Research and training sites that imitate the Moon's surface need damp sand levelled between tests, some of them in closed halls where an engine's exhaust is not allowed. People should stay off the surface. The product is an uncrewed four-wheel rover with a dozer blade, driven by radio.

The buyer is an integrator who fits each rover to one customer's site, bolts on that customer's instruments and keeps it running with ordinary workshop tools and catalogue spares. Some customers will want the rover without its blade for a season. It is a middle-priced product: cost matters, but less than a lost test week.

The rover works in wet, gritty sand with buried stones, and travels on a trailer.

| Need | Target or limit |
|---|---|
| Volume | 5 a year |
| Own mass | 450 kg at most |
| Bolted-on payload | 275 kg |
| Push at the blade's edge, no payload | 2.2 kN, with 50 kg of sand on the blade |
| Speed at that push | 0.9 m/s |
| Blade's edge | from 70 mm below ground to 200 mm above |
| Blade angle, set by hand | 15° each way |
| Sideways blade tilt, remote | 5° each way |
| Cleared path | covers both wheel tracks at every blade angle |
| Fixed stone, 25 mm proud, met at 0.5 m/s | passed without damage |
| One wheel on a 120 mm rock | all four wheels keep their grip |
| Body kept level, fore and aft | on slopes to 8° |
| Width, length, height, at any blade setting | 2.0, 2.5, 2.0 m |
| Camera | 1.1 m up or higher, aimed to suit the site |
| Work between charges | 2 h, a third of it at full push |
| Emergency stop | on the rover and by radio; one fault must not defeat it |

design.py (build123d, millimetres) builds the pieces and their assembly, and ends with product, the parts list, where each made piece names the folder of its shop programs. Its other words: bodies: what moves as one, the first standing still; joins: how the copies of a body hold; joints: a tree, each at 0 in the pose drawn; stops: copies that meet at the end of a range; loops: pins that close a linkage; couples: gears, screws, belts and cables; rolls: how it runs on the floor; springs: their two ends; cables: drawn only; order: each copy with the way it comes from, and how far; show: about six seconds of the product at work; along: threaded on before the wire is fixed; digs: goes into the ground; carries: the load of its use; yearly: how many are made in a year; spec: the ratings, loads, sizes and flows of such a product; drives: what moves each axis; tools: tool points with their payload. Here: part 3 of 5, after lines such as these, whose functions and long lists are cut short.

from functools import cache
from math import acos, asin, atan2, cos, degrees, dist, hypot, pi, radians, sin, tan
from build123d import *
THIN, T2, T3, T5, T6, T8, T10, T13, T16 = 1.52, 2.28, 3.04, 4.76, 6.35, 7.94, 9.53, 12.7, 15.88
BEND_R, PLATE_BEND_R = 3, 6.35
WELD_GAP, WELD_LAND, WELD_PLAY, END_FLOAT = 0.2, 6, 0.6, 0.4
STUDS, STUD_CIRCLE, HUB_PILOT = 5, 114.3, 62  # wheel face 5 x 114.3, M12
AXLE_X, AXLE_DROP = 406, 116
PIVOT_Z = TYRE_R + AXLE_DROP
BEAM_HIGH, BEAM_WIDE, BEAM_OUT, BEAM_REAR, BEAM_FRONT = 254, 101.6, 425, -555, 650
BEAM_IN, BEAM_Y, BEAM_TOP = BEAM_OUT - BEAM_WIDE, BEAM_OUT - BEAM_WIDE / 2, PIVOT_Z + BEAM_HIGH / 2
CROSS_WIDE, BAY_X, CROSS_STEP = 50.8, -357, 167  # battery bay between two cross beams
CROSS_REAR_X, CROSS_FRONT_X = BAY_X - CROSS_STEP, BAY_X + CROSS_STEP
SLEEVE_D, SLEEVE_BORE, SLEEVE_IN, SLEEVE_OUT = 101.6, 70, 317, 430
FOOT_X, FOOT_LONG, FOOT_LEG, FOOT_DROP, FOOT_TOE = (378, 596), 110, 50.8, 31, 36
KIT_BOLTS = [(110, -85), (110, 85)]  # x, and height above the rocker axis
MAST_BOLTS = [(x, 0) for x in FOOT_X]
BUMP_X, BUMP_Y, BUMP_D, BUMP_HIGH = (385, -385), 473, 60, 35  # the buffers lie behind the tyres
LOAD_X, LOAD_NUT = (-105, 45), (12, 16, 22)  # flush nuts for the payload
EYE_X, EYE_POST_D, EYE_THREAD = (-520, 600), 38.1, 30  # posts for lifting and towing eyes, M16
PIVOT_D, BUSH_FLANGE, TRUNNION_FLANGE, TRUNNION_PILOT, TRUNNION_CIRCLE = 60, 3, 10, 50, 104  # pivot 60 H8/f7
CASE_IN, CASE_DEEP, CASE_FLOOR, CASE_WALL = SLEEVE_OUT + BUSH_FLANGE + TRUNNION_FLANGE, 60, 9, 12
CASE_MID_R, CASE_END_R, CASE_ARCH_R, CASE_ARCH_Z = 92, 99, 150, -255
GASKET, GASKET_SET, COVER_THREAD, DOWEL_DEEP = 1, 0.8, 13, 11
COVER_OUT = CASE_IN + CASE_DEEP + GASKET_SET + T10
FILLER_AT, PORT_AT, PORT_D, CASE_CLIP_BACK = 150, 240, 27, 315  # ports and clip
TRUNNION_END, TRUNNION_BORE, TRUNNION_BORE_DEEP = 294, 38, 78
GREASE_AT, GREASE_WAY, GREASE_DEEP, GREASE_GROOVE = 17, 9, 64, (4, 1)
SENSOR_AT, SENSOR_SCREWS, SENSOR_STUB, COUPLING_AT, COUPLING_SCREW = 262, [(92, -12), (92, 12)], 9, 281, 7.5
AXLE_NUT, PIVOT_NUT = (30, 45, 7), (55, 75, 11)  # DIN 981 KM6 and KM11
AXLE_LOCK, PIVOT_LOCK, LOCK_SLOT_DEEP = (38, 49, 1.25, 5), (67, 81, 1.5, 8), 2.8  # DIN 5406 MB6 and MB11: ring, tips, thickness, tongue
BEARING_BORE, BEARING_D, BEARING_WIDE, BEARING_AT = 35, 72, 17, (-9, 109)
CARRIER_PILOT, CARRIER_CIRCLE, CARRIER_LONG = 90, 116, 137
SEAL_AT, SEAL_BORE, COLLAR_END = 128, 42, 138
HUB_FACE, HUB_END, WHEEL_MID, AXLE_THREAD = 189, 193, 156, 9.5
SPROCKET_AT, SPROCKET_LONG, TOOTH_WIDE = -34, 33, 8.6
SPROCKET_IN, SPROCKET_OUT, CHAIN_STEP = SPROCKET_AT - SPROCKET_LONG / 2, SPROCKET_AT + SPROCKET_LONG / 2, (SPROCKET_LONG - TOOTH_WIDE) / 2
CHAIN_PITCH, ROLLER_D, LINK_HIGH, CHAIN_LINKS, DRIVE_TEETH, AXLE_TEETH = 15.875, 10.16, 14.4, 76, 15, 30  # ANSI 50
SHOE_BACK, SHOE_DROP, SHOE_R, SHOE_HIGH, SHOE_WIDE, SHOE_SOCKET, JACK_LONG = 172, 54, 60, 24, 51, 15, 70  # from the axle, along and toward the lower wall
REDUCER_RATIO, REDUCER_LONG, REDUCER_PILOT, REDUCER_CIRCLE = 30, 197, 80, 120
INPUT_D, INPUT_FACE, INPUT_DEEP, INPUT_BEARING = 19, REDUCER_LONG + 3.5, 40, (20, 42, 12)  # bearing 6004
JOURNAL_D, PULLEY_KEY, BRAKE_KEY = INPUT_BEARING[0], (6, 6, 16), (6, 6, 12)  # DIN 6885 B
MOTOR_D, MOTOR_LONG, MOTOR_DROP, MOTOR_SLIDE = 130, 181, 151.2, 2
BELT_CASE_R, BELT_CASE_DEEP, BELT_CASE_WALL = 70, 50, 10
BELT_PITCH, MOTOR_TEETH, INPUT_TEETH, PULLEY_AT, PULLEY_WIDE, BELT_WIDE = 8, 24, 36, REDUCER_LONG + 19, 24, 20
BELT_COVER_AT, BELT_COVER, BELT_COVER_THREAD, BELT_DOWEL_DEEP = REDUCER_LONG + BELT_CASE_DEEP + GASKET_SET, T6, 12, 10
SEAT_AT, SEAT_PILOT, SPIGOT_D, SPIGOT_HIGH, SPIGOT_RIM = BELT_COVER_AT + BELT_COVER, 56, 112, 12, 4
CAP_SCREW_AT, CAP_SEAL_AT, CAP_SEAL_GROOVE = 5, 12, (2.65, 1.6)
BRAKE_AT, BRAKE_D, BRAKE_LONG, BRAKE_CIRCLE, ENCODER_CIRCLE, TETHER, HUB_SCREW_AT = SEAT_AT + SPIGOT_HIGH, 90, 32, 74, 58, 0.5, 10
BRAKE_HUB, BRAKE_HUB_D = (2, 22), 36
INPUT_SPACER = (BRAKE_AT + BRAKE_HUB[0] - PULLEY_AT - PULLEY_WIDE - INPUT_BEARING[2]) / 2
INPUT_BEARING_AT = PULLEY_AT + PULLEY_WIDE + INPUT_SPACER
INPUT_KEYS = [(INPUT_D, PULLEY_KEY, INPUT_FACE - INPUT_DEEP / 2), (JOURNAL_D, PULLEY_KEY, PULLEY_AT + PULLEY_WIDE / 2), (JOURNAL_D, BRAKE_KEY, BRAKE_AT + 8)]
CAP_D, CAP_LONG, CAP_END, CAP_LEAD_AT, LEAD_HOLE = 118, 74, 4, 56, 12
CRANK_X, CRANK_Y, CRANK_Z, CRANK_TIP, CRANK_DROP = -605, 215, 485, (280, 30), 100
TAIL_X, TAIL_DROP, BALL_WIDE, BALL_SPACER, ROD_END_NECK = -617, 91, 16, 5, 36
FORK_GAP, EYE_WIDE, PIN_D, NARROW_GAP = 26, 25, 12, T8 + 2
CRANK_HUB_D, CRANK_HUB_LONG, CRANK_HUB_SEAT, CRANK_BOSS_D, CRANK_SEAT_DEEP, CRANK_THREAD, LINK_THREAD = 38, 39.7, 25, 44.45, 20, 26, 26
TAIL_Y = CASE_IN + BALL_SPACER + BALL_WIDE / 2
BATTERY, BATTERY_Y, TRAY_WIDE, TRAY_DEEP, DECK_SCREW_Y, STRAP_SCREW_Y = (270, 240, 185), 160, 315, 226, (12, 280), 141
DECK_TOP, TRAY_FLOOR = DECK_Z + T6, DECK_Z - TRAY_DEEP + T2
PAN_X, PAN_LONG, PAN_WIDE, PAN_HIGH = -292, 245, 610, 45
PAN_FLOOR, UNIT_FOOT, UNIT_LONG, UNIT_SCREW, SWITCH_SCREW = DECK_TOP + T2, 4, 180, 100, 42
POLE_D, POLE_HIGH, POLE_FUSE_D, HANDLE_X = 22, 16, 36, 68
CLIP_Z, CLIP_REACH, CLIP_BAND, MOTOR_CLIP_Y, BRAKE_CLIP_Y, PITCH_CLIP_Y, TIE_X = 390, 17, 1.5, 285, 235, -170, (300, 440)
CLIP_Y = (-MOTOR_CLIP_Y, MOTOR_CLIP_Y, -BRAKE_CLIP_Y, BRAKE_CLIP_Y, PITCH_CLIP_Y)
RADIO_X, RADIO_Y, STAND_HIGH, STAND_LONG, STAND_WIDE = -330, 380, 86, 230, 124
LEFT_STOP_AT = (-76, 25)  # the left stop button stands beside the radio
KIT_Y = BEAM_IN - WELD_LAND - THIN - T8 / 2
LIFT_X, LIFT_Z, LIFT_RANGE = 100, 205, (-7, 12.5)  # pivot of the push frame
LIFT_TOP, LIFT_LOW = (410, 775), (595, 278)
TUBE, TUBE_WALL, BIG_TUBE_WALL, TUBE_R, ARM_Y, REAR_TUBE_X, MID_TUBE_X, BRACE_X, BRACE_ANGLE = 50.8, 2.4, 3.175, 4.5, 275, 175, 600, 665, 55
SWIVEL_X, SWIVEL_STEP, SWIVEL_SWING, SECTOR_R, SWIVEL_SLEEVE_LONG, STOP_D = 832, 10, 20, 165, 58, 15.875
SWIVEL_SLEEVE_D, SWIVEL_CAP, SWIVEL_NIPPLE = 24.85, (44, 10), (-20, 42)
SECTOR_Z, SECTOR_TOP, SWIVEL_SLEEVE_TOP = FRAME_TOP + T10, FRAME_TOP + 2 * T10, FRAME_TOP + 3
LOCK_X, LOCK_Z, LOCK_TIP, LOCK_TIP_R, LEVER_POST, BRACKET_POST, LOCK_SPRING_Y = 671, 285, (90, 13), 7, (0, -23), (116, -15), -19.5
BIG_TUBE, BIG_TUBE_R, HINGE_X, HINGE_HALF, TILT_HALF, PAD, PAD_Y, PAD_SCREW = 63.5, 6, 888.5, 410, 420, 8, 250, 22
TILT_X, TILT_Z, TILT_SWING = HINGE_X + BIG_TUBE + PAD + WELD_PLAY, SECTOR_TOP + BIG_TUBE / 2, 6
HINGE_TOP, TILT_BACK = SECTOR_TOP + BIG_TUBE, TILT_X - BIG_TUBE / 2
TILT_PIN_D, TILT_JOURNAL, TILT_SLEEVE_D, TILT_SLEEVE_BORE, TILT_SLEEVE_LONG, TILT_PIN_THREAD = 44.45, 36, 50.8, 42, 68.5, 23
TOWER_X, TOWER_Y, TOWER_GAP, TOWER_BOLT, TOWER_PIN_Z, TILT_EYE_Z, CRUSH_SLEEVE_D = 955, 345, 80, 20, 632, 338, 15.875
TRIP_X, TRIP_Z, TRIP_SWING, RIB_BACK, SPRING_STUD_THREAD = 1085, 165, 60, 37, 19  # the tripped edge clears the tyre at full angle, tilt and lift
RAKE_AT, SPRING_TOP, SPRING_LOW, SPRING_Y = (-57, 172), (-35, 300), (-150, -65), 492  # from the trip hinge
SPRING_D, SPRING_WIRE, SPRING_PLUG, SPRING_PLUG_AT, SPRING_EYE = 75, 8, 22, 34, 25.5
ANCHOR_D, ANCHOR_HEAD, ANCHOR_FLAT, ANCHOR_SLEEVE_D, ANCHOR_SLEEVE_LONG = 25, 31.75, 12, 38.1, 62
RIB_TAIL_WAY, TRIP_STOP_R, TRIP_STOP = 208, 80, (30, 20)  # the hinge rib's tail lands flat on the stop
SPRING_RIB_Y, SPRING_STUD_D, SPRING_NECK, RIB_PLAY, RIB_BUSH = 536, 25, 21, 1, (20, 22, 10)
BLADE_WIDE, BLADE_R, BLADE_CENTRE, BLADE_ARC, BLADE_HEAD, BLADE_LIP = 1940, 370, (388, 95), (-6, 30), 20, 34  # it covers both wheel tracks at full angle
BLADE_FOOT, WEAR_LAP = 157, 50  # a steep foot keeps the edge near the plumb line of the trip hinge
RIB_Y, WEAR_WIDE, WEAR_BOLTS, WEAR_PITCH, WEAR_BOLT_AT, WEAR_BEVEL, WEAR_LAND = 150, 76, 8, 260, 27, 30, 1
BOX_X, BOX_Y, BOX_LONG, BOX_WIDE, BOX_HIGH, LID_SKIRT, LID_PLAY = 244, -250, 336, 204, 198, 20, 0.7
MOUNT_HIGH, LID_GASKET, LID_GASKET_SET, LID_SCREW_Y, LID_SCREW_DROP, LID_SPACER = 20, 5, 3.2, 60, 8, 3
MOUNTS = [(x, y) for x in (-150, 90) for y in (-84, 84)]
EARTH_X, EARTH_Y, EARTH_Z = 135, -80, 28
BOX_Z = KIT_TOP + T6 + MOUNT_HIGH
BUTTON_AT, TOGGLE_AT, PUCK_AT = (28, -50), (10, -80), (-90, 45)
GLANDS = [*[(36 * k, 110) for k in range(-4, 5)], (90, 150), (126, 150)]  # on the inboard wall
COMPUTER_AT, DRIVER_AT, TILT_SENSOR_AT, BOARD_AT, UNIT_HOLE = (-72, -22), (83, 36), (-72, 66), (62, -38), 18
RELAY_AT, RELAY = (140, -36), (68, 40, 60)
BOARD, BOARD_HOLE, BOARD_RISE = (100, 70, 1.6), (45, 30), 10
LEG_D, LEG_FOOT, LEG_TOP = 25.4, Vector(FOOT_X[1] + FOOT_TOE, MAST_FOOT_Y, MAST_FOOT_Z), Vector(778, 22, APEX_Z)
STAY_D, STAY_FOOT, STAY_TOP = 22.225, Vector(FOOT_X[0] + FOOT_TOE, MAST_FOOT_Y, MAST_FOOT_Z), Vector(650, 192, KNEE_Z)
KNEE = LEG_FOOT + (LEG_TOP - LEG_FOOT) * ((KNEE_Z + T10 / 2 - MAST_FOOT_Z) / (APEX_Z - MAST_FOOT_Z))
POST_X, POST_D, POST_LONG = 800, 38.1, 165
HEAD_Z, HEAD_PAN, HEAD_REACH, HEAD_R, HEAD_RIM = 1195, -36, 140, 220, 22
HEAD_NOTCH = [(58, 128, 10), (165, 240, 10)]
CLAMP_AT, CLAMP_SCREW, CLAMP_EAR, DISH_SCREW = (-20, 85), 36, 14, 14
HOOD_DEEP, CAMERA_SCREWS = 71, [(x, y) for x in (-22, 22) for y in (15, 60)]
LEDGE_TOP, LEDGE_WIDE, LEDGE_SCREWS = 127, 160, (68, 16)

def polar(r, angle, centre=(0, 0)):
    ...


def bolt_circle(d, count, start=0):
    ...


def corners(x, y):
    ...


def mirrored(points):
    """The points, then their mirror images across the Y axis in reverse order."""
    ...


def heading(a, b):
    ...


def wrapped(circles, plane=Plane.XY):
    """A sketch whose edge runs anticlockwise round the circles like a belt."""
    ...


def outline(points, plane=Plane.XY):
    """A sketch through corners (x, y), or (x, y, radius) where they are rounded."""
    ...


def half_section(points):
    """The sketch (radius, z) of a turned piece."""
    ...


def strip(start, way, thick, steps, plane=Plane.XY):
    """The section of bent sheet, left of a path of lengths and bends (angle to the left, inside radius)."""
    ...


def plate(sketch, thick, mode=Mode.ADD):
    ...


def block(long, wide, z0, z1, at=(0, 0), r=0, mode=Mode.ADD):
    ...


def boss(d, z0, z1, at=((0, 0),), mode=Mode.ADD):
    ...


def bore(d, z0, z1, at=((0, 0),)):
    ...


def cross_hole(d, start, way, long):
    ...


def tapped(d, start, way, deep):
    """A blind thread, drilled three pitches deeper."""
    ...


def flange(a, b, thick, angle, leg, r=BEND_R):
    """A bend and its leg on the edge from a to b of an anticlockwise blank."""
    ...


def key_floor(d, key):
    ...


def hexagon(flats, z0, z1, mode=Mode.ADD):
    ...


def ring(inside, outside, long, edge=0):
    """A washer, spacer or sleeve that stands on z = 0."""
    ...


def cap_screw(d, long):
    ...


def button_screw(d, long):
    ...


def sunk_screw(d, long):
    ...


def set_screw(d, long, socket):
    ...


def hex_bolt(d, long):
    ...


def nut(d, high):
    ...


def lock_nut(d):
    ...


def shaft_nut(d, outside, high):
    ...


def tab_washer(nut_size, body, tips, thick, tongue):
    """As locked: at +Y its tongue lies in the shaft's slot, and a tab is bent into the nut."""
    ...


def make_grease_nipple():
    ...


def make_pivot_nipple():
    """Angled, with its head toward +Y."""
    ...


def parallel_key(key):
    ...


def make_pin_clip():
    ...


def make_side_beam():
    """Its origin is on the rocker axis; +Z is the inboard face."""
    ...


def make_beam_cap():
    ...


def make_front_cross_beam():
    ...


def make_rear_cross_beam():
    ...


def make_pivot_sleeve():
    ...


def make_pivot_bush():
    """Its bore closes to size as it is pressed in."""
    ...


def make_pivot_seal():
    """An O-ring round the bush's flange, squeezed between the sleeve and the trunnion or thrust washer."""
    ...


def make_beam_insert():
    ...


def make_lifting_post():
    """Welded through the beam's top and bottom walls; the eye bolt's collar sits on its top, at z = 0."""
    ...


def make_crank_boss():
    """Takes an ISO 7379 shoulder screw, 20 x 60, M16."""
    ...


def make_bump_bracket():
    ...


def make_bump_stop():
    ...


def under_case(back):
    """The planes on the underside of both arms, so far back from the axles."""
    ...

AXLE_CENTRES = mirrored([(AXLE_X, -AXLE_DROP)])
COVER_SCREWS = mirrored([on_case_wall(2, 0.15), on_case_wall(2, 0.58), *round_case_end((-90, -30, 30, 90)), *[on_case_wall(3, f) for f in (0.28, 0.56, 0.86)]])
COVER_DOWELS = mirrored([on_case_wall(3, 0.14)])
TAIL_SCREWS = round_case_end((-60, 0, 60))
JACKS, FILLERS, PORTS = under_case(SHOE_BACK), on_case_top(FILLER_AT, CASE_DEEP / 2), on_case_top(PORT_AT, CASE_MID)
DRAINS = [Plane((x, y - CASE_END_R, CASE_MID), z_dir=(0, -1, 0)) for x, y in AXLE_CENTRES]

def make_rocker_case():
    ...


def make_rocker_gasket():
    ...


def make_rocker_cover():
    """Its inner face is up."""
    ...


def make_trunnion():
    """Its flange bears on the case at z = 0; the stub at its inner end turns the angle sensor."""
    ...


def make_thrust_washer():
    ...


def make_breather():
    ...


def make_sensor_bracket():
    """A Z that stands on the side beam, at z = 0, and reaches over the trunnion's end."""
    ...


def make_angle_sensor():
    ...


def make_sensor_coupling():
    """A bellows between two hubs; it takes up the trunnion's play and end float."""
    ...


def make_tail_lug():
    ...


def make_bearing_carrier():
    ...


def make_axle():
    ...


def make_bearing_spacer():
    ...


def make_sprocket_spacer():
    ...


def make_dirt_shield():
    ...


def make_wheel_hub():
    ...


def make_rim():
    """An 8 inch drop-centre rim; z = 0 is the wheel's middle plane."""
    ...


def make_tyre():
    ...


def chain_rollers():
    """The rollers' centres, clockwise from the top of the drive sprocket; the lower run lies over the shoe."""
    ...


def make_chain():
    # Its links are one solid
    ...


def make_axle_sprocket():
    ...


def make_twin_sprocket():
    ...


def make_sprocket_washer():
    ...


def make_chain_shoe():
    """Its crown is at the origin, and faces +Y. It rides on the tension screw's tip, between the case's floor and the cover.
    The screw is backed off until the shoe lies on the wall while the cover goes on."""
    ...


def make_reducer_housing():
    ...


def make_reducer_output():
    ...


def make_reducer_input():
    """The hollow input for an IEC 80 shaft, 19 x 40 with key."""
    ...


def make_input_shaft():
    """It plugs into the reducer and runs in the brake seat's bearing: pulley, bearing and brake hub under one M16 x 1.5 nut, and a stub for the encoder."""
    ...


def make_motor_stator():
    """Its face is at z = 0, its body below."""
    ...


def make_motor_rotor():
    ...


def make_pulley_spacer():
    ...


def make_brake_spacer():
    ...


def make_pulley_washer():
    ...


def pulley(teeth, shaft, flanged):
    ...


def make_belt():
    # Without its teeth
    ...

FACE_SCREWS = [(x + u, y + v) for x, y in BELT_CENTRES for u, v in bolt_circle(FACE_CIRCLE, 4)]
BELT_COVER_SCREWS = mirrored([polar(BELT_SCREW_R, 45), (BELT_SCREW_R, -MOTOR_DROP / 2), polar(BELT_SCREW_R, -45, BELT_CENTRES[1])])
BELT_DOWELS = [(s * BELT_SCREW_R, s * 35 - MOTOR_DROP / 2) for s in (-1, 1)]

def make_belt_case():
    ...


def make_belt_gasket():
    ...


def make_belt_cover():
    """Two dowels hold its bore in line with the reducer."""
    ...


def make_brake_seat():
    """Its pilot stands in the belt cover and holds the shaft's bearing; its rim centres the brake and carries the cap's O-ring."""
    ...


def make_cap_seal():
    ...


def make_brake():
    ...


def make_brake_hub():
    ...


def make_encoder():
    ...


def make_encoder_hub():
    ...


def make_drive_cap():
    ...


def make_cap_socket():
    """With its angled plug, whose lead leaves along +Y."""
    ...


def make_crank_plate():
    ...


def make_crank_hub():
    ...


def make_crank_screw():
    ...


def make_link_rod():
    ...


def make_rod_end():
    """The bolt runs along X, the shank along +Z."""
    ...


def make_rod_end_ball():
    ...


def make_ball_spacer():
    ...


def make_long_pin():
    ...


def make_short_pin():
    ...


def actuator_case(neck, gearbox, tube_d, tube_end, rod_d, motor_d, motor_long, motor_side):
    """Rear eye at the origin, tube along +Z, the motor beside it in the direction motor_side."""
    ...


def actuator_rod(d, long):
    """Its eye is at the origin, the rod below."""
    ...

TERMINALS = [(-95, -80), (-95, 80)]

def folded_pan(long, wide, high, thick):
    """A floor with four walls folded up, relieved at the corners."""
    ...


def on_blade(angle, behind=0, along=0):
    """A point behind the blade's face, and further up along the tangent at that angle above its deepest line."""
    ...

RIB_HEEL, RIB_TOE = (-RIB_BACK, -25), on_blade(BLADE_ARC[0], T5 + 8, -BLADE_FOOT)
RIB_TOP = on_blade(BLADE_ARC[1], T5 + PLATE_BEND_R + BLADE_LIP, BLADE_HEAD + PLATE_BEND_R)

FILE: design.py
def make_trip_spring():
    """Along Z, with a plug screwed into each end: the lower one is tapped, the upper one has a closed eye about Y."""
    eye = dist(SPRING_LOW, SPRING_TOP) - SPRING_PLUG_AT - (SPRING_EYE - SPRING_NECK) / 2
    low, top, coils, inside = 6, eye - 24, 22, SPRING_D / 2 - SPRING_WIRE  # the coils are rings
    ridges = [(SPRING_D / 2 - SPRING_WIRE * 0.45 * (k % 2 == 0), low + (top - low) * k / (2 * coils)) for k in range(2 * coils + 1)]
    with BuildPart() as part:
        revolve(half_section([(0, low), *ridges, (0, top)]), Axis.Z)
        hexagon(30, 0, low)
        bore(2 * inside, SPRING_PLUG, top - SPRING_PLUG + low)
        bore(12, 0, SPRING_PLUG)
        extrude(wrapped([(0, eye, 21), (-21.5, top, 0), (21.5, top, 0)], Plane.XZ), 6, both=True)
        cross_hole(SPRING_EYE, (0, -6, eye), (0, 1, 0), 12)
    return part.part


WEAR_BOLT_Y = [WEAR_PITCH * (k - (WEAR_BOLTS - 1) / 2) for k in range(WEAR_BOLTS)]


def make_blade_skin():
    """The flat foot lies on z = 0, face down, with its lower edge on the Y axis."""
    steps = [BLADE_FOOT, (BLADE_ARC[0] - BLADE_ARC[1], BLADE_R), BLADE_HEAD, (90, PLATE_BEND_R), BLADE_LIP]
    with BuildPart() as part:
        extrude(strip((0, 0), 0, T5, steps, Plane.XZ), BLADE_WIDE / 2, both=True)
        bore(9, 0, T5, [(WEAR_LAP - WEAR_BOLT_AT, y) for y in WEAR_BOLT_Y])
    return part.part


def make_wear_bar():
    """Its upper edge lies on the Y axis, its bevelled edge at +X."""
    heel = WEAR_WIDE - (T6 - WEAR_LAND) / tan(radians(WEAR_BEVEL))
    with BuildPart() as part:
        extrude(outline([(0, 0), (WEAR_WIDE, 0), (WEAR_WIDE, WEAR_LAND), (heel, T6), (0, T6)], Plane.XZ), BLADE_WIDE / 2, both=True)
        bore(9, 0, T6, [(WEAR_BOLT_AT, y) for y in WEAR_BOLT_Y])
    return part.part


def rib_outline():
    low, high = BLADE_ARC
    under_lip = BLADE_HEAD + PLATE_BEND_R
    with BuildSketch() as sketch:
        with BuildLine():
            ThreePointArc(on_blade(low, T5), on_blade(0, T5), on_blade(high, T5))
            Polyline(on_blade(high, T5), on_blade(high, T5, BLADE_HEAD), on_blade(high, T5 + PLATE_BEND_R, under_lip),
                     RIB_TOP, (-RIB_BACK, RAKE_AT[1]), RIB_HEEL, RIB_TOE, on_blade(low, T5, -BLADE_FOOT), on_blade(low, T5))
        make_face()
    return sketch.sketch


def make_blade_rib():
    with BuildPart() as part:
        plate(rib_outline(), T5)
    return part.part


def spring_ear():
    return wrapped([(*SPRING_TOP, SPRING_STUD_D), (-20, RAKE_AT[1], 0), (*RIB_TOP, 0)])


def make_hinge_rib():
    tip = polar(TRIP_STOP_R + TRIP_STOP[0] / 2 + 2, RIB_TAIL_WAY)
    with BuildPart() as part:
        plate(rib_outline(), T10)
        plate(spring_ear(), T10)
        plate(outline([(0, 0), (*tip, 2), (*polar(14, RIB_TAIL_WAY + 90, tip), 8), RIB_TOE]), T10)
        bore(RIB_BUSH[1], 0, T10)
        bore(10.2, 0, T10, [SPRING_TOP])
    return part.part


def make_spring_rib():
    with BuildPart() as part:
        plate(rib_outline(), T5)
        plate(spring_ear(), T5)
        bore(SPRING_STUD_D, 0, T5, [SPRING_TOP])
    return part.part


# Control box

BOX_UNIT_SCREWS = [(x + s * UNIT_HOLE, y) for x, y in (COMPUTER_AT, DRIVER_AT, TILT_SENSOR_AT) for s in (-1, 1)] + [polar(UNIT_HOLE, s * 90, RELAY_AT) for s in (-1, 1)]
BOARD_POSTS = [(BOARD_AT[0] + x, BOARD_AT[1] + y) for x, y in corners(*BOARD_HOLE)]
LID_TOP = BOX_HIGH + LID_GASKET_SET + THIN


def make_box_body():
    """Floor and both ends."""
    x, y = BOX_LONG / 2 - BEND_R - THIN, BOX_WIDE / 2 - THIN
    with BuildPart() as part:
        block(2 * x, 2 * y, 0, THIN)
        for s in (-1, 1):
            flange((s * x, -s * y), (s * x, s * y), THIN, 90, BOX_HIGH - BEND_R - THIN)
        for s in (-1, 1):
            cross_hole(5.4, (-BOX_LONG, s * LID_SCREW_Y, BOX_HIGH - LID_SCREW_DROP), (1, 0, 0), 2 * BOX_LONG)
        cross_hole(5.5, (0, EARTH_Y, EARTH_Z), (1, 0, 0), BOX_LONG)
        bore(6.6, 0, THIN, MOUNTS)
        bore(4.5, 0, THIN, BOX_UNIT_SCREWS)
        bore(4.2, 0, THIN, BOARD_POSTS)
    return part.part


def box_wall(d, holes):
    with BuildPart() as part:
        plate(outline(mirrored([(BOX_LONG / 2, 0, BEND_R + THIN), (BOX_LONG / 2, BOX_HIGH)])), THIN)
        bore(d, 0, THIN, holes)
    return part.part


def make_box_side():
    return box_wall(5.5, [(EARTH_X, EARTH_Z)])


def make_gland_side():
    return box_wall(16.3, GLANDS)


def make_box_lid():
    """Drawn top down. Four spacers, screwed to the box through its skirt, hold it down on the gasket."""
    grown = 2 * (THIN + LID_PLAY)
    with BuildPart() as part:
        folded_pan(BOX_LONG + grown, BOX_WIDE + grown, LID_SKIRT, THIN)
        for d, (x, y) in ((22.3, BUTTON_AT), (12.2, TOGGLE_AT), (12.2, PUCK_AT)):  # 22.3: IEC 60947-5-1 mounting hole
            bore(d, 0, THIN, [(x, -y)])
        for s in (-1, 1):
            cross_hole(7.4, (-BOX_LONG, s * LID_SCREW_Y, LID_TOP - BOX_HIGH + LID_SCREW_DROP), (1, 0, 0), 2 * BOX_LONG)
    return part.part


def make_lid_gasket():
    with BuildPart() as part:
        block(BOX_LONG - 1, BOX_WIDE - 1, 0, LID_GASKET, r=2)
        block(BOX_LONG - 20, BOX_WIDE - 20, 0, LID_GASKET, r=2, mode=Mode.SUBTRACT)
    return part.part


def make_rubber_mount():
    with BuildPart() as part:
        revolve(half_section([(0, -8), (3, -8), (3, 0), (12.5, 0), (12.5, 3), (10.5, MOUNT_HIGH / 2), (12.5, MOUNT_HIGH - 3), (12.5, MOUNT_HIGH), (0, MOUNT_HIGH)]), Axis.Z)
        bore(6, MOUNT_HIGH - 10, MOUNT_HIGH)
    return part.part


def box_unit(long, wide, high):
    """A cased module, screwed on from below, with a row of sockets on top."""
    with BuildPart() as part:
        block(long, wide, 0, high, r=4)
        block(long - 16, 14, high, high + 8)
        bore(4, 0, 9, bolt_circle(2 * UNIT_HOLE, 2))
    return part.part


def make_interlock_board():
    with BuildPart() as part:
        block(*BOARD[:2], 0, BOARD[2])
        bore(3.2, 0, BOARD[2], corners(*BOARD_HOLE))
    return part.part


def make_stop_switch():
    with BuildPart() as part:
        boss(30, 0, 22)
        boss(22, -14, 0)
        boss(20, -45, -14)
        bore(16.1, 4, 22)
    return part.part


def make_stop_button():
    with BuildPart() as part:
        revolve(half_section([(0, 9), (8, 9), (8, 27), (15, 27), (15, 42), (20, 44), (20, 56, 5), (0, 58)]), Axis.Z)
    return part.part


def make_power_switch():
    with BuildPart() as part:
        revolve(half_section([(0, -28), (5.5, -28), (5.5, -10), (6, -10), (6, 0), (9, 0), (9, 5), (3, 9), (3.5, 28, 2), (0, 28)]), Axis.Z)
    return part.part


def make_position_antenna():
    with BuildPart() as part:
        revolve(half_section([(0, -12), (6, -12), (6, 0), (26, 0), (24, 12, 6), (0, 13)]), Axis.Z)
    return part.part


# Mast and head

def lean(foot, top):
    return (top - foot).get_angle(Vector(0, 0, 1))


def mast_tube(d, wall, foot, top):
    """Along Z, with both ends cut level for its lean."""
    long, level = (top - foot).length, Vector(0, 0, 1).rotate(Axis.Y, lean(foot, top))
    with BuildPart() as part:
        boss(d, -d, long + d)
        bore(d - 2 * wall, -d, long + d)
        split(bisect_by=Plane((0, 0, 0), z_dir=level))
        split(bisect_by=Plane((0, 0, long), z_dir=-level))
        cross_hole(3, (0, 0, 50), (-1, 0, 0), d)  # vent
    return part.part


def make_mast_leg():
    return mast_tube(LEG_D, T5, LEG_FOOT, LEG_TOP)


def make_mast_stay():
    return mast_tube(STAY_D, TUBE_WALL, STAY_FOOT, STAY_TOP)


def make_mast_foot():
    with BuildPart() as part:
        extrude(outline([(0, 0), (FOOT_LEG, 0), (FOOT_LEG, T6), (T6, T6), (T6, FOOT_LEG), (0, FOOT_LEG)], Plane.YZ), FOOT_LONG / 2, both=True)
        cross_hole(11, (0, 0, FOOT_DROP), (0, 1, 0), T6)
    return part.part


def make_knee_plate():
    """The leg passes through its slot; the stay ends under it, with a screw that shuts the tube after welding."""
    stay = (STAY_TOP.X - KNEE.X, STAY_TOP.Y - KNEE.Y)
    with BuildPart() as part:
        plate(wrapped([(0, 0, 26), (*stay, 20)]), T10)
        bore(8, 0, T10, [stay])
        with BuildSketch():
            SlotOverall(LEG_D + 6.4, LEG_D + WELD_GAP, rotation=heading(tuple(LEG_FOOT), tuple(LEG_TOP)))
        extrude(amount=T10, mode=Mode.SUBTRACT)
    return part.part


def make_apex_plate():
    with BuildPart() as part:
        plate(wrapped([(0, 0, 26), (LEG_TOP.X - POST_X, LEG_TOP.Y, 20), (LEG_TOP.X - POST_X, -LEG_TOP.Y, 20)]), T6)
    return part.part


def make_mast_post():
    return ring(POST_D - 2 * BIG_TUBE_WALL, POST_D, POST_LONG)


def make_post_plug():
    r = POST_D / 2 - BIG_TUBE_WALL + 0.04
    with BuildPart() as part:
        revolve(half_section([(0, 0), (r - 2, 0), (r - 2, -14), (r - 1, -14), (r, -12), (r, 0), (POST_D / 2, 0), (POST_D / 2, 4, 2), (0, 4)]), Axis.Z)
    return part.part


def make_head_arm():
    """A slit collar on the post, at the origin; it reaches along +Y to the back plate."""
    with BuildPart() as part:
        plate(outline(mirrored([(CLAMP_EAR, -44, 2), (CLAMP_EAR, -27, 2), (28, -27, 11), (28, 30, 12), (22, 48, 8), (22, HEAD_REACH)])), T13)
        bore(POST_D + 0.1, 0, T13)
        block(2, 50, 0, T13, (0, -25), mode=Mode.SUBTRACT)
        cross_hole(6.6, (0, -CLAMP_SCREW, T13 / 2), (1, 0, 0), CLAMP_EAR)
        cross_hole(6, (0, -CLAMP_SCREW, T13 / 2), (-1, 0, 0), CLAMP_EAR)
        for s in (-1, 1):
            tapped(6, (s * DISH_SCREW, HEAD_REACH, T13 / 2), (0, -1, 0), 16)
    return part.part


DISH_SCREWS = [(s * DISH_SCREW, y) for y in CLAMP_AT for s in (-1, 1)]
DISH_BEND = 6


def make_back_plate():
    """A spun disc, notched at the top; its face is on z = 0, its rim stands up behind."""
    with BuildPart() as part:
        revolve(strip((0, 0), 0, T2, [HEAD_R - DISH_BEND - T2, (90, DISH_BEND), HEAD_RIM - DISH_BEND - T2], Plane.XZ), Axis.Z)
        plate(outline(mirrored(HEAD_NOTCH)), HEAD_RIM, Mode.SUBTRACT)
        bore(LEAD_HOLE, 0, T2)
        bore(6.6, 0, T2, DISH_SCREWS + CAMERA_SCREWS)
    return part.part


LEDGE = Plane((0, LEDGE_TOP, HOOD_DEEP / 2), x_dir=(1, 0, 0), z_dir=(0, 1, 0))


def ledge_outline(wide, plane=Plane.XY):
    return outline([(*c, 14) for c in corners(wide / 2, HOOD_DEEP / 2 - 0.5)], plane)


def make_head_housing():
    """Open at the back; four pillars carry the camera's screws."""
    with BuildPart() as part:
        block(116, 160, 0, HOOD_DEEP, (0, 45), 8)
        for wide, drop, thick in ((LEDGE_WIDE, 0, 8), (LEDGE_WIDE - 12, 24, 5)):  # drip ledge, and the rib under it
            extrude(ledge_outline(wide, LEDGE.offset(-drop)), thick, dir=(0, -1, 0))
        for z in (22, 48):
            block(122, 90, z, z + 4, (0, 35), 2)  # side ribs
        block(110, 154, 0, HOOD_DEEP - 3, (0, 45), 5, Mode.SUBTRACT)
        boss(14, 0, HOOD_DEEP, CAMERA_SCREWS)
        bore(6.8, 0, HOOD_DEEP, CAMERA_SCREWS)
        bore(16, 0, HOOD_DEEP)
        for at in corners(*LEDGE_SCREWS):
            cross_hole(3.3, LEDGE.from_local_coords(at), (0, -1, 0), 8)
    return part.part


def make_head_lid():
    with BuildPart() as part:
        plate(ledge_outline(LEDGE_WIDE), T2)
        bore(4.8, 0, T2, corners(*LEDGE_SCREWS))
    return part.part


def make_ledge_screw():
    with BuildPart() as part:
        revolve(half_section([(0, -13), (0.4, -13), (2.1, -9.6), (2.1, 0), (4, 0), (4, 2), (2.6, 3.5), (0, 3.5)]), Axis.Z)
        for size in ((4.4, 1), (1, 4.4)):
            block(*size, 1.5, 3.5, mode=Mode.SUBTRACT)
    return part.part


def make_upper_plate():
    """Pointed, with both sloping edges folded back above the ledge."""
    points = mirrored([(58, 40, 4), (84, 102, 8), (69, 133), (10, 221)])
    with BuildPart() as part:
        plate(outline(points), T5)
        flange(points[2], points[3], T5, -90, 18, PLATE_BEND_R)
        flange(points[4], points[5], T5, -90, 18, PLATE_BEND_R)
        bore(6.6, 0, T5, CAMERA_SCREWS[1::2])
    return part.part


def make_lower_plate():
    """A fan with a rounded edge, bent back toward the disc."""
    half, knee, angle, neck = 62, -40, 16, 8
    with BuildPart() as part:
        plate(outline([(-half, knee), (half, knee), (half, 36, 4), (-half, 36, 4)]), T5)
        flange((-half, knee), (half, knee), T5, -angle, neck, PLATE_BEND_R)
        with BuildSketch(Plane(Pos(0, knee, -PLATE_BEND_R) * Rot(angle, 0, 0) * Pos(0, -neck, PLATE_BEND_R))):
            with BuildLine():
                Polyline((-112, -145), (-half, 0), (half, 0), (112, -145))
                ThreePointArc((112, -145), (0, -176), (-112, -145))
            make_face()
        extrude(amount=T5, dir=Vector(0, 0, 1).rotate(Axis.X, angle))
        bore(6.6, 0, T5, CAMERA_SCREWS[::2])
        bore(16, 0, T5)
    return part.part


def shield(grown, z):
    """The camera's outline: flat on top, round below."""
    return wrapped([(0, 0, 30 + grown), (38, 90, 10 + grown), (-38, 90, 10 + grown)], Plane.XY.offset(z))


SHROUD_FLOOR = 2


def make_camera_shroud():
    with BuildPart() as part:
        plate(shield(5, 0), 12)
        plate(shield(0.5, SHROUD_FLOOR), 12, Mode.SUBTRACT)
        bore(6.8, 0, SHROUD_FLOOR, CAMERA_SCREWS)
        bore(16, 0, SHROUD_FLOOR)
    return part.part


def make_camera():
    with BuildPart() as part:
        plate(shield(0, 0), 38)
        fillet(part.edges().group_by(Axis.Z)[-1], 8)
        boss(36, 38, 42, [(0, 66)])
        bore(26, 39, 42, [(0, 66)])
        bore(6, 0, 14, CAMERA_SCREWS)
    return part.part


# Places. Lists run right then left; wheels run right front, right rear, left front, left rear

X, Y, Z = Vector(1, 0, 0), Vector(0, 1, 0), Vector(0, 0, 1)
BOTH, FLIP = (-1, 1), Rot(0, 180, 0)


def seat(origin, z, x=None):
    return Location(Plane(origin, x_dir=x, z_dir=z))


def up(z):
    return Pos(0, 0, z)


def upright(x, y, z, thick):
    """For a plate drawn in side view, with its middle plane at y."""
    return seat((x, y + thick / 2, z), -Y, X)


def across(x, z):
    """For a tube drawn along X that lies across the rover."""
    return Pos(x, 0, z) * Rot(0, 0, 90)


def between(a, b, x):
    """At a, with Z toward b and X as near to x as can be."""
    way = (Vector(b) - Vector(a)).normalized()
    return seat(a, way, x - way * way.dot(x))


def sided(point, s):
    return Vector(point.X, s * point.Y, point.Z)


def fork(gap, thick=T6):
    return [s * (gap + thick) / 2 for s in BOTH]


def on_trip(point, y):
    return Vector(TRIP_X + point[0], y, TRIP_Z + point[1])


SIDES = [seat((0, 0, PIVOT_Z), Y * s, X * -s) for s in BOTH]
CASES, COVERS = [side * up(CASE_IN) for side in SIDES], [side * up(COVER_OUT) for side in SIDES]
THRUST_WASHERS = [side * up(SLEEVE_IN - BUSH_FLANGE - END_FLOAT) * FLIP for side in SIDES]
CAPS = [cover * up(SEAT_AT) * Rot(0, 0, 90 - 90 * s) for s, cover in zip(BOTH, COVERS)]
CAP_SOCKETS = [cap * seat((CAP_D / 2, 0, CAP_LEAD_AT), X, -Y) for cap in CAPS]
DRIVE_CLIPS = [clip for s, case, cover in zip(BOTH, CASES, COVERS)
               for clip in (cover * seat((s * BELT_CASE_R, 0, REDUCER_LONG + BELT_CASE_DEEP / 2), X * s, -Y), case * Location(under_case(CASE_CLIP_BACK)[s]) * Rot(0, 0, -90 * s))]
MOTORS = [cover * Pos(0, -MOTOR_DROP) for cover in COVERS]
ARMS = [(cover, -s * front, front) for s, cover in zip(BOTH, COVERS) for front in (1, -1)]
AXLE_PHASE = (heading(AXLE_CENTRES[0], max(chain_rollers())) - 90) % (360 / AXLE_TEETH)
CARRIERS = [cover * Pos(end * AXLE_X, -AXLE_DROP) for cover, end, _ in ARMS]
AXLES = [carrier * Rot(0, 0, end * AXLE_PHASE) for carrier, (_, end, _) in zip(CARRIERS, ARMS)]
AXLE_LOCKS = [axle * end for axle in AXLES for end in (up(SPROCKET_IN) * FLIP, up(HUB_END))]
TENSIONERS = [cover * up(CASE_IN - COVER_OUT) * Location(JACKS[end]) for cover, end, _ in ARMS]
CRANKS = [seat((CRANK_X, s * CRANK_Y, CRANK_Z), X * s, Y * s) for s in BOTH]
TAILS = [Vector(TAIL_X, s * TAIL_Y, PIVOT_Z - TAIL_DROP) for s in BOTH]
TIPS = [Vector(CRANK_X, s * (CRANK_Y + CRANK_TIP[0]), CRANK_Z + CRANK_TIP[1]) for s in BOTH]
ROD_ENDS = [place for tail, tip in zip(TAILS, TIPS) for place in (between(tail, tip, Y), between(tip, tail, X))]
BALLS = [place for s, tail, tip in zip(BOTH, TAILS, TIPS) for place in (seat(tail, Y * -s), seat(tip, -X))]
PITCH_EYES = [Vector(CRANK_X, s * CRANK_Y, CRANK_Z - CRANK_DROP) for s in BOTH]
LIFT_EYES = [Vector(x, 0, z) for x, z in (LIFT_TOP, LIFT_LOW)]
TILT_EYES = [Vector(TOWER_X, TOWER_Y, z) for z in (TOWER_PIN_Z, TILT_EYE_Z)]
LONG_PINS = [seat(eye, way) * up(-FORK_GAP / 2 - T6) for eyes, way in ((PITCH_EYES, X), (LIFT_EYES, Y), (TILT_EYES, X)) for eye in eyes]
LONG_PINS += [seat((LIFT_X, s * KIT_Y, LIFT_Z), Y * s, Z) * up(-FORK_GAP / 2 - T6) for s in BOTH]
SHORT_PINS = [seat((LOCK_X, 0, LOCK_Z), Y, Z) * up(-NARROW_GAP / 2 - T6)]
LOCK_POSTS = [Vector(LOCK_X + x, LOCK_SPRING_Y, LOCK_Z + z) for x, z in (LEVER_POST, BRACKET_POST)]
SWIVEL_STOP_X = SWIVEL_X + (HINGE_X - BIG_TUBE / 2 - SWIVEL_X - STOP_D / 2 - ARM_Y * sin(radians(SWIVEL_SWING))) / cos(radians(SWIVEL_SWING))
PULLS = [between(on_trip(SPRING_LOW, s * SPRING_Y), on_trip(SPRING_TOP, s * SPRING_Y), X) for s in BOTH]
ANCHORS = [pull * seat((0, 0, 0), Y * s, Z) for s, pull in zip(BOTH, PULLS)]
ANCHOR_ENDS = [anchor * up(-ANCHOR_HEAD / 2 - ANCHOR_SLEEVE_LONG - END_FLOAT) * FLIP for anchor in ANCHORS]
TOWER = Pos(HINGE_X, TOWER_Y, HINGE_TOP + T13)
SKIN = seat(on_trip(on_blade(BLADE_ARC[0], 0, -BLADE_FOOT), 0), -X.rotate(Axis.Y, BLADE_ARC[0]), Z.rotate(Axis.Y, BLADE_ARC[0]))
EDGE = (SKIN * Pos(WEAR_LAP - WEAR_WIDE, 0, -T6)).position
CLIPS = [seat((CROSS_FRONT_X + CROSS_WIDE / 2, y, CLIP_Z), X, -Y) for y in CLIP_Y]
BATTERIES = [Pos(BAY_X, s * BATTERY_Y, TRAY_FLOOR) for s in BOTH]
PLUS_POLE = BATTERIES[1] * Pos(*TERMINALS[0], BATTERY[2] + POLE_HIGH)
PAN, STAND, BOX = Pos(PAN_X, 0, PAN_FLOOR), Pos(RADIO_X, RADIO_Y, BEAM_TOP + STAND_HIGH), Pos(BOX_X, BOX_Y, BOX_Z)
LID = BOX * up(LID_TOP)
STOP_BUTTONS = [LID * Pos(*BUTTON_AT), STAND * Pos(*LEFT_STOP_AT)]
LID_SCREWS = [BOX * seat((s * BOX_LONG / 2, e * LID_SCREW_Y, BOX_HIGH - LID_SCREW_DROP), X * s) for s in BOTH for e in BOTH]
BOX_GLANDS = [BOX * seat((x, BOX_WIDE / 2, z), Y) for x, z in GLANDS]
EARTHS = [BOX * seat((EARTH_X, -BOX_WIDE / 2, EARTH_Z), -Y), BOX * seat((BOX_LONG / 2, EARTH_Y, EARTH_Z), X)]
HEAD = Pos(POST_X, 0, HEAD_Z) * Rot(0, 0, HEAD_PAN) * seat((0, -HEAD_REACH, 0), -Y, X)
CLAMPS = [Pos(POST_X, 0, HEAD_Z + z) * Rot(0, 0, HEAD_PAN + 180) for z in CLAMP_AT]

if __name__ == "__main__":
    def at(piece, places):
        return [place * piece for place in places]

    assembly = Compound(children=[
        *at(make_side_beam(), [seat((0, s * BEAM_Y, PIVOT_Z), Y * -s, X) for s in BOTH]),  # Side beam
        *at(make_beam_cap(), [seat((x, s * BEAM_Y, PIVOT_Z), X, Y) for x in (BEAM_FRONT, BEAM_REAR - T5) for s in BOTH]),  # Beam cap
        seat((CROSS_FRONT_X, 0, PIVOT_Z), -X, -Y) * make_front_cross_beam(),  # Front cross beam
        seat((CROSS_REAR_X, 0, PIVOT_Z), X, Y) * make_rear_cross_beam(),  # Rear cross beam
        *at(make_pivot_sleeve(), [side * up(SLEEVE_IN) for side in SIDES]),  # Pivot sleeve
        *at(make_pivot_bush(), [side * end for side in SIDES for end in (up(SLEEVE_OUT), up(SLEEVE_IN) * FLIP)]),  # Pivot bush
        *at(make_pivot_seal(), [side * up(z) for side in SIDES for z in (SLEEVE_OUT + BUSH_FLANGE / 2, SLEEVE_IN - (BUSH_FLANGE + END_FLOAT) / 2)]),  # Pivot seal
        *at(make_beam_insert(), [seat((x, s * (BEAM_IN - WELD_LAND), PIVOT_Z + z), Y * -s) for s in BOTH for x, z in KIT_BOLTS + MAST_BOLTS]),  # Beam insert
        *at(ring(*LOAD_NUT), [Pos(x, s * BEAM_Y, BEAM_TOP) * FLIP for s in BOTH for x in LOAD_X]),  # Load nut
        *at(make_lifting_post(), [Pos(x, s * BEAM_Y, BEAM_TOP + WELD_LAND) for s in BOTH for x in EYE_X]),  # Lifting post
        *at(make_crank_boss(), [seat((CRANK_X + CRANK_HUB_LONG / 2, s * CRANK_Y, CRANK_Z), -X) for s in BOTH]),  # Crank boss
        *at(make_bump_bracket(), [seat((x, s * BUMP_Y, BEAM_TOP), Z, X * s) for s in BOTH for x in BUMP_X]),  # Bump bracket
        *at(make_bump_stop(), [Pos(x, s * BUMP_Y, BEAM_TOP) for s in BOTH for x in BUMP_X]),  # Bump stop

        *at(make_rocker_case(), CASES),  # Rocker case

        *at(make_rocker_gasket(), [side * up(CASE_IN + CASE_DEEP + (GASKET_SET - GASKET) / 2) for side in SIDES]),  # Rocker gasket
        *at(make_rocker_cover(), [cover * FLIP for cover in COVERS]),  # Rocker cover
        *at(button_screw(6, 20), [cover * Pos(*p) for cover in COVERS for p in COVER_SCREWS]),  # Cover screw
        *at(ring(0, 6, 20, 0.6), [side * Pos(*p, CASE_IN + CASE_DEEP - 10) for side in SIDES for p in COVER_DOWELS]),  # Cover dowel
        *at(make_breather(), [case * Location(wall) for case, wall in zip(CASES, FILLERS)]),  # Breather
        *at(hex_bolt(12, 12), [case * Location(wall) for case, wall in zip(CASES, FILLERS[::-1])]),  # Filler plug
        *at(set_screw(12, 12, 6), [case * Location(wall) for case in CASES for wall in DRAINS]),  # Drain plug
        *at(set_screw(PORT_D, 12, 17), [case * Location(wall) for case in CASES for wall in PORTS]),  # Port plug
        *at(make_trunnion(), CASES),  # Trunnion
        *at(make_pivot_nipple(), [side * Pos(GREASE_AT, 0, TRUNNION_END) * FLIP for side in SIDES]),  # Pivot nipple
        *at(sunk_screw(8, 20), [side * Pos(*p, CASE_IN + CASE_FLOOR) for side in SIDES for p in bolt_circle(TRUNNION_CIRCLE, 6)]),  # Trunnion screw
        *at(make_thrust_washer(), THRUST_WASHERS),  # Thrust washer
        *at(tab_washer(PIVOT_NUT, *PIVOT_LOCK), [washer * up(T5) for washer in THRUST_WASHERS]),  # Pivot tab washer
        *at(shaft_nut(*PIVOT_NUT), [washer * up(T5 + PIVOT_LOCK[2]) for washer in THRUST_WASHERS]),  # Pivot nut
        *at(make_sensor_bracket(), [seat((0, s * BEAM_IN, PIVOT_Z), Y * -s, -X) for s in BOTH]),  # Sensor bracket
        *at(button_screw(5, 10), [seat((-x, s * (BEAM_IN - T2), PIVOT_Z + z), Y * -s) for s in BOTH for x, z in SENSOR_SCREWS]),  # Sensor screw
        *at(make_angle_sensor(), [side * up(SENSOR_AT - T2) * FLIP for side in SIDES]),  # Angle sensor
        *at(ring(0, 6, 25), [side * up(COUPLING_AT - 4) * FLIP for side in SIDES]),  # Sensor shaft
        *at(make_sensor_coupling(), [side * up(COUPLING_AT) for side in SIDES]),  # Sensor coupling
        *at(set_screw(3, 4, 1.5), [side * seat((0, 7, COUPLING_AT + s * COUPLING_SCREW), Y) for side in SIDES for s in BOTH]),  # Coupling screw
        *at(nut(10, 5), [side * up(SENSOR_AT) for side in SIDES]),  # Sensor nut
        *at(make_tail_lug(), [seat((0, s * (CASE_IN - T8 / 2) - T8 / 2, PIVOT_Z), Y, -X) for s in BOTH]),  # Tail lug
        *at(cap_screw(6, 20), [seat((-x, s * (CASE_IN - T8), PIVOT_Z + z), Y * -s) for s in BOTH for x, z in TAIL_SCREWS]),  # Tail screw

        *at(make_bearing_carrier(), CARRIERS),  # Bearing carrier
        *at(sunk_screw(8, 20), [carrier * Pos(*p, -T10) * FLIP for carrier in CARRIERS for p in bolt_circle(CARRIER_CIRCLE, 4, 45)]),  # Carrier screw
        *at(ring(47.1, BEARING_D, BEARING_WIDE, 0.6), [carrier * up(z) for carrier in CARRIERS for z in BEARING_AT]),  # Bearing outer ring
        *at(ring(BEARING_BORE, 47, BEARING_WIDE, 0.6), [carrier * up(z) for carrier in CARRIERS for z in BEARING_AT]),  # Bearing inner ring
        *at(ring(SEAL_BORE, BEARING_D, 8, 0.6), [carrier * up(SEAL_AT) for carrier in CARRIERS]),  # Axle seal
        *at(make_axle(), AXLES),  # Axle
        *at(make_bearing_spacer(), [axle * up(BEARING_AT[0] + BEARING_WIDE) for axle in AXLES]),  # Bearing spacer
        *at(make_sprocket_spacer(), [axle * up(SPROCKET_OUT) for axle in AXLES]),  # Sprocket spacer
        *at(make_axle_sprocket(), [axle * up(SPROCKET_AT) * Rot(0, 90 - 90 * front, 0) for axle, (_, _, front) in zip(AXLES, ARMS)]),  # Axle sprocket
        *at(tab_washer(AXLE_NUT, *AXLE_LOCK), AXLE_LOCKS),  # Axle tab washer
        *at(shaft_nut(*AXLE_NUT), [lock * up(AXLE_LOCK[2]) for lock in AXLE_LOCKS]),  # Axle nut
        *at(make_dirt_shield(), [axle * up(COLLAR_END) for axle in AXLES]),  # Dirt shield
        *at(make_wheel_hub(), AXLES),  # Wheel hub
        *at(cap_screw(12, 35), [axle * Pos(*p, HUB_FACE - 12) * FLIP for axle in AXLES for p in bolt_circle(STUD_CIRCLE, STUDS)]),  # Wheel stud
        *at(lock_nut(12), [axle * Pos(*p, HUB_FACE + 4) for axle in AXLES for p in bolt_circle(STUD_CIRCLE, STUDS)]),  # Wheel nut
        *at(make_rim(), [axle * up(WHEEL_MID) for axle in AXLES]),  # Rim
        *at(make_tyre(), [carrier * up(WHEEL_MID) * Rot(0, 90 + 90 * end, 0) for carrier, (_, end, _) in zip(CARRIERS, ARMS)]),  # Tyre

        *at(make_chain(), [cover * up(SPROCKET_AT + front * CHAIN_STEP) * Rot(0, 90 - 90 * end, 0) for cover, end, front in ARMS]),  # Chain
        *at(make_chain_shoe(), [jack * seat((0, 0, SHOE_DROP - CASE_END_R), X, -Y) for jack in TENSIONERS]),  # Chain shoe
        *at(hex_bolt(12, JACK_LONG), [jack * up(SHOE_DROP + SHOE_HIGH - SHOE_SOCKET + JACK_LONG - CASE_END_R) for jack in TENSIONERS]),  # Tension screw
        *at(nut(12, 6), TENSIONERS),  # Tension nut
        *at(make_twin_sprocket(), [cover * up(SPROCKET_AT) for cover in COVERS]),  # Twin sprocket
        *at(make_sprocket_washer(), [cover * up(SPROCKET_IN) * FLIP for cover in COVERS]),  # Sprocket washer
        *at(button_screw(8, 20), [cover * up(SPROCKET_IN - T3) * FLIP for cover in COVERS]),  # Sprocket screw
        *at(make_reducer_housing(), COVERS),  # Reducer housing
        *at(make_reducer_output(), COVERS),  # Reducer output
        *at(make_reducer_input(), COVERS),  # Reducer input
        *at(make_input_shaft(), COVERS),  # Input shaft
        *at(parallel_key(PULLEY_KEY), [cover * Pos(0, key_floor(d, key), z) for cover in COVERS for d, key, z in INPUT_KEYS[:2]]),  # Input key
        *at(sunk_screw(10, 25), [cover * Pos(*p, -T10) * FLIP for cover in COVERS for p in bolt_circle(REDUCER_CIRCLE, 4, 45)]),  # Reducer screw
        *at(make_belt_case(), [cover * up(REDUCER_LONG) for cover in COVERS]),  # Belt case
        *at(ring(6.4, 12, 1.6), [cover * Pos(*p, REDUCER_LONG + BELT_CASE_WALL) for cover in COVERS for p in FACE_SCREWS]),  # Face washer
        *at(cap_screw(6, 20), [cover * Pos(*p, REDUCER_LONG + BELT_CASE_WALL + 1.6) for cover in COVERS for p in FACE_SCREWS]),  # Face screw
        *at(make_motor_stator(), [motor * up(REDUCER_LONG) * Rot(0, 0, 90 * s) for s, motor in zip(BOTH, MOTORS)]),  # Motor stator
        *at(make_motor_rotor(), [motor * up(REDUCER_LONG) for motor in MOTORS]),  # Motor rotor
        *at(parallel_key(PULLEY_KEY), [motor * Pos(0, key_floor(INPUT_D, PULLEY_KEY), PULLEY_AT + PULLEY_WIDE / 2) for motor in MOTORS]),  # Pulley key
        *at(pulley(MOTOR_TEETH, INPUT_D, True), [motor * up(PULLEY_AT) for motor in MOTORS]),  # Motor pulley
        *at(make_pulley_spacer(), [motor * up(REDUCER_LONG) for motor in MOTORS]),  # Pulley spacer
        *at(make_pulley_washer(), [motor * up(PULLEY_AT + PULLEY_WIDE) for motor in MOTORS]),  # Pulley washer
        *at(button_screw(6, 16), [motor * up(PULLEY_AT + PULLEY_WIDE + T2) for motor in MOTORS]),  # Pulley screw
        *at(pulley(INPUT_TEETH, JOURNAL_D, False), [cover * up(PULLEY_AT) for cover in COVERS]),  # Input pulley
        *at(make_belt(), [cover * up(PULLEY_AT) for cover in COVERS]),  # Belt
        *at(ring(0, 4, 16, 0.4), [cover * Pos(*p, SEAT_AT) * FLIP for cover in COVERS for p in BELT_DOWELS]),  # Belt dowel
        *at(make_belt_gasket(), [cover * up(BELT_COVER_AT - (GASKET_SET + GASKET) / 2) for cover in COVERS]),  # Belt gasket
        *at(make_belt_cover(), [cover * up(BELT_COVER_AT) for cover in COVERS]),  # Belt cover
        *at(cap_screw(5, 16), [cover * Pos(*p, SEAT_AT) for cover in COVERS for p in BELT_COVER_SCREWS]),  # Belt cover screw
        *at(make_brake_seat(), [cover * up(SEAT_AT) for cover in COVERS]),  # Brake seat
        *at(ring(27.1, *INPUT_BEARING[1:], 0.4), [cover * up(INPUT_BEARING_AT) for cover in COVERS]),  # Input bearing outer ring
        *at(ring(JOURNAL_D, 27, INPUT_BEARING[2], 0.4), [cover * up(INPUT_BEARING_AT) for cover in COVERS]),  # Input bearing inner ring
        *at(make_cap_seal(), [cap * up(CAP_SEAL_AT) for cap in CAPS]),  # Cap seal
        *at(parallel_key(BRAKE_KEY), [cover * Pos(0, key_floor(d, key), z) for cover in COVERS for d, key, z in INPUT_KEYS[2:]]),  # Brake key
        *at(make_brake(), [cover * up(BRAKE_AT) for cover in COVERS]),  # Brake
        *at(make_brake_hub(), [cover * up(BRAKE_AT) for cover in COVERS]),  # Brake hub
        *at(make_brake_spacer(), [cover * up(INPUT_BEARING_AT + z) for cover in COVERS for z in (-INPUT_SPACER, INPUT_BEARING[2])]),  # Brake spacer
        *at(nut(16, 8), [cover * up(BRAKE_AT + BRAKE_HUB[1]) for cover in COVERS]),  # Input nut
        *at(cap_screw(5, 50), [cover * Pos(*p, BRAKE_AT + BRAKE_LONG) for cover in COVERS for p in bolt_circle(BRAKE_CIRCLE, 3, 90)]),  # Brake screw
        *at(make_encoder(), [cover * up(BRAKE_AT + BRAKE_LONG) for cover in COVERS]),  # Encoder
        *at(make_encoder_hub(), [cover * up(BRAKE_AT + BRAKE_LONG) for cover in COVERS]),  # Encoder hub
        *at(set_screw(3, 4, 1.5), [cover * seat((0, 8, BRAKE_AT + BRAKE_LONG + HUB_SCREW_AT), Y) for cover in COVERS]),  # Hub screw
        *at(cap_screw(3, 6), [cover * Pos(*p, BRAKE_AT + BRAKE_LONG + TETHER) for cover in COVERS for p in bolt_circle(ENCODER_CIRCLE, 2)]),  # Encoder screw
        *at(make_drive_cap(), CAPS),  # Drive cap
        *at(make_cap_socket(), CAP_SOCKETS),  # Cap socket
        *at(nut(12, 6), [socket * up((SPIGOT_D - CAP_D) / 2 - 0.95) * FLIP for socket in CAP_SOCKETS]),  # Cap socket nut
        *at(button_screw(5, 12), [cover * seat((s * CAP_D / 2, 0, SEAT_AT + CAP_SCREW_AT), X * s) for cover in COVERS for s in BOTH]),  # Cap screw

        *at(make_crank_plate(), [seat((CRANK_X + x, s * CRANK_Y, CRANK_Z), X * s, Y * s) * up(-T6 / 2) for s in BOTH for x in fork(FORK_GAP)]),  # Crank plate
        *at(make_crank_hub(), CRANKS),  # Crank hub
        *at(make_grease_nipple(), [*[crank * seat((0, CRANK_HUB_D / 2, 0), Y) for crank in CRANKS], Pos(SWIVEL_X, 0, SECTOR_TOP) * Pos(*SWIVEL_NIPPLE), Pos(TILT_X, 0, TILT_Z + TILT_SLEEVE_D / 2)]),  # Grease nipple
        *at(make_crank_screw(), [seat((CRANK_X + CRANK_HUB_LONG / 2 - 40, s * CRANK_Y, CRANK_Z), -X) for s in BOTH]),  # Crank screw
        *at(make_link_rod(), [end * up(ROD_END_NECK) for end in ROD_ENDS[::2]]),  # Link rod
        *at(make_rod_end(), ROD_ENDS),  # Rod end
        *at(nut(12, 6), [end * up(ROD_END_NECK) * FLIP for end in ROD_ENDS]),  # Link nut
        *at(make_rod_end_ball(), BALLS),  # Rod end ball
        *at(make_ball_spacer(), [ball * up(z) for ball in BALLS for z in (BALL_WIDE / 2, -BALL_WIDE / 2 - BALL_SPACER)]),  # Ball spacer
        *at(hex_bolt(12, 55), [ball * up(FORK_GAP / 2 + wall) for ball, wall in zip(BALLS, (T8, T6) * 2)]),  # Ball bolt
        *at(lock_nut(12), [ball * up(-FORK_GAP / 2 - wall) * FLIP for ball, wall in zip(BALLS, (0, T6) * 2)]),  # Ball nut
        between(*PITCH_EYES, -Z) * actuator_case(52, 62, 48, 296, 24, 68, 120, 0),  # Pitch actuator
        between(*PITCH_EYES, -Z) * up(2 * CRANK_Y) * actuator_rod(24, 280),  # Pitch rod
        *at(make_long_pin(), LONG_PINS),  # Long pin
        *at(make_short_pin(), SHORT_PINS),  # Short pin
        *at(make_pin_clip(), [pin * up(gap + 2 * T6 + 0.32) for pins, gap in ((LONG_PINS, FORK_GAP), (SHORT_PINS, NARROW_GAP)) for pin in pins]),  # Pin clip
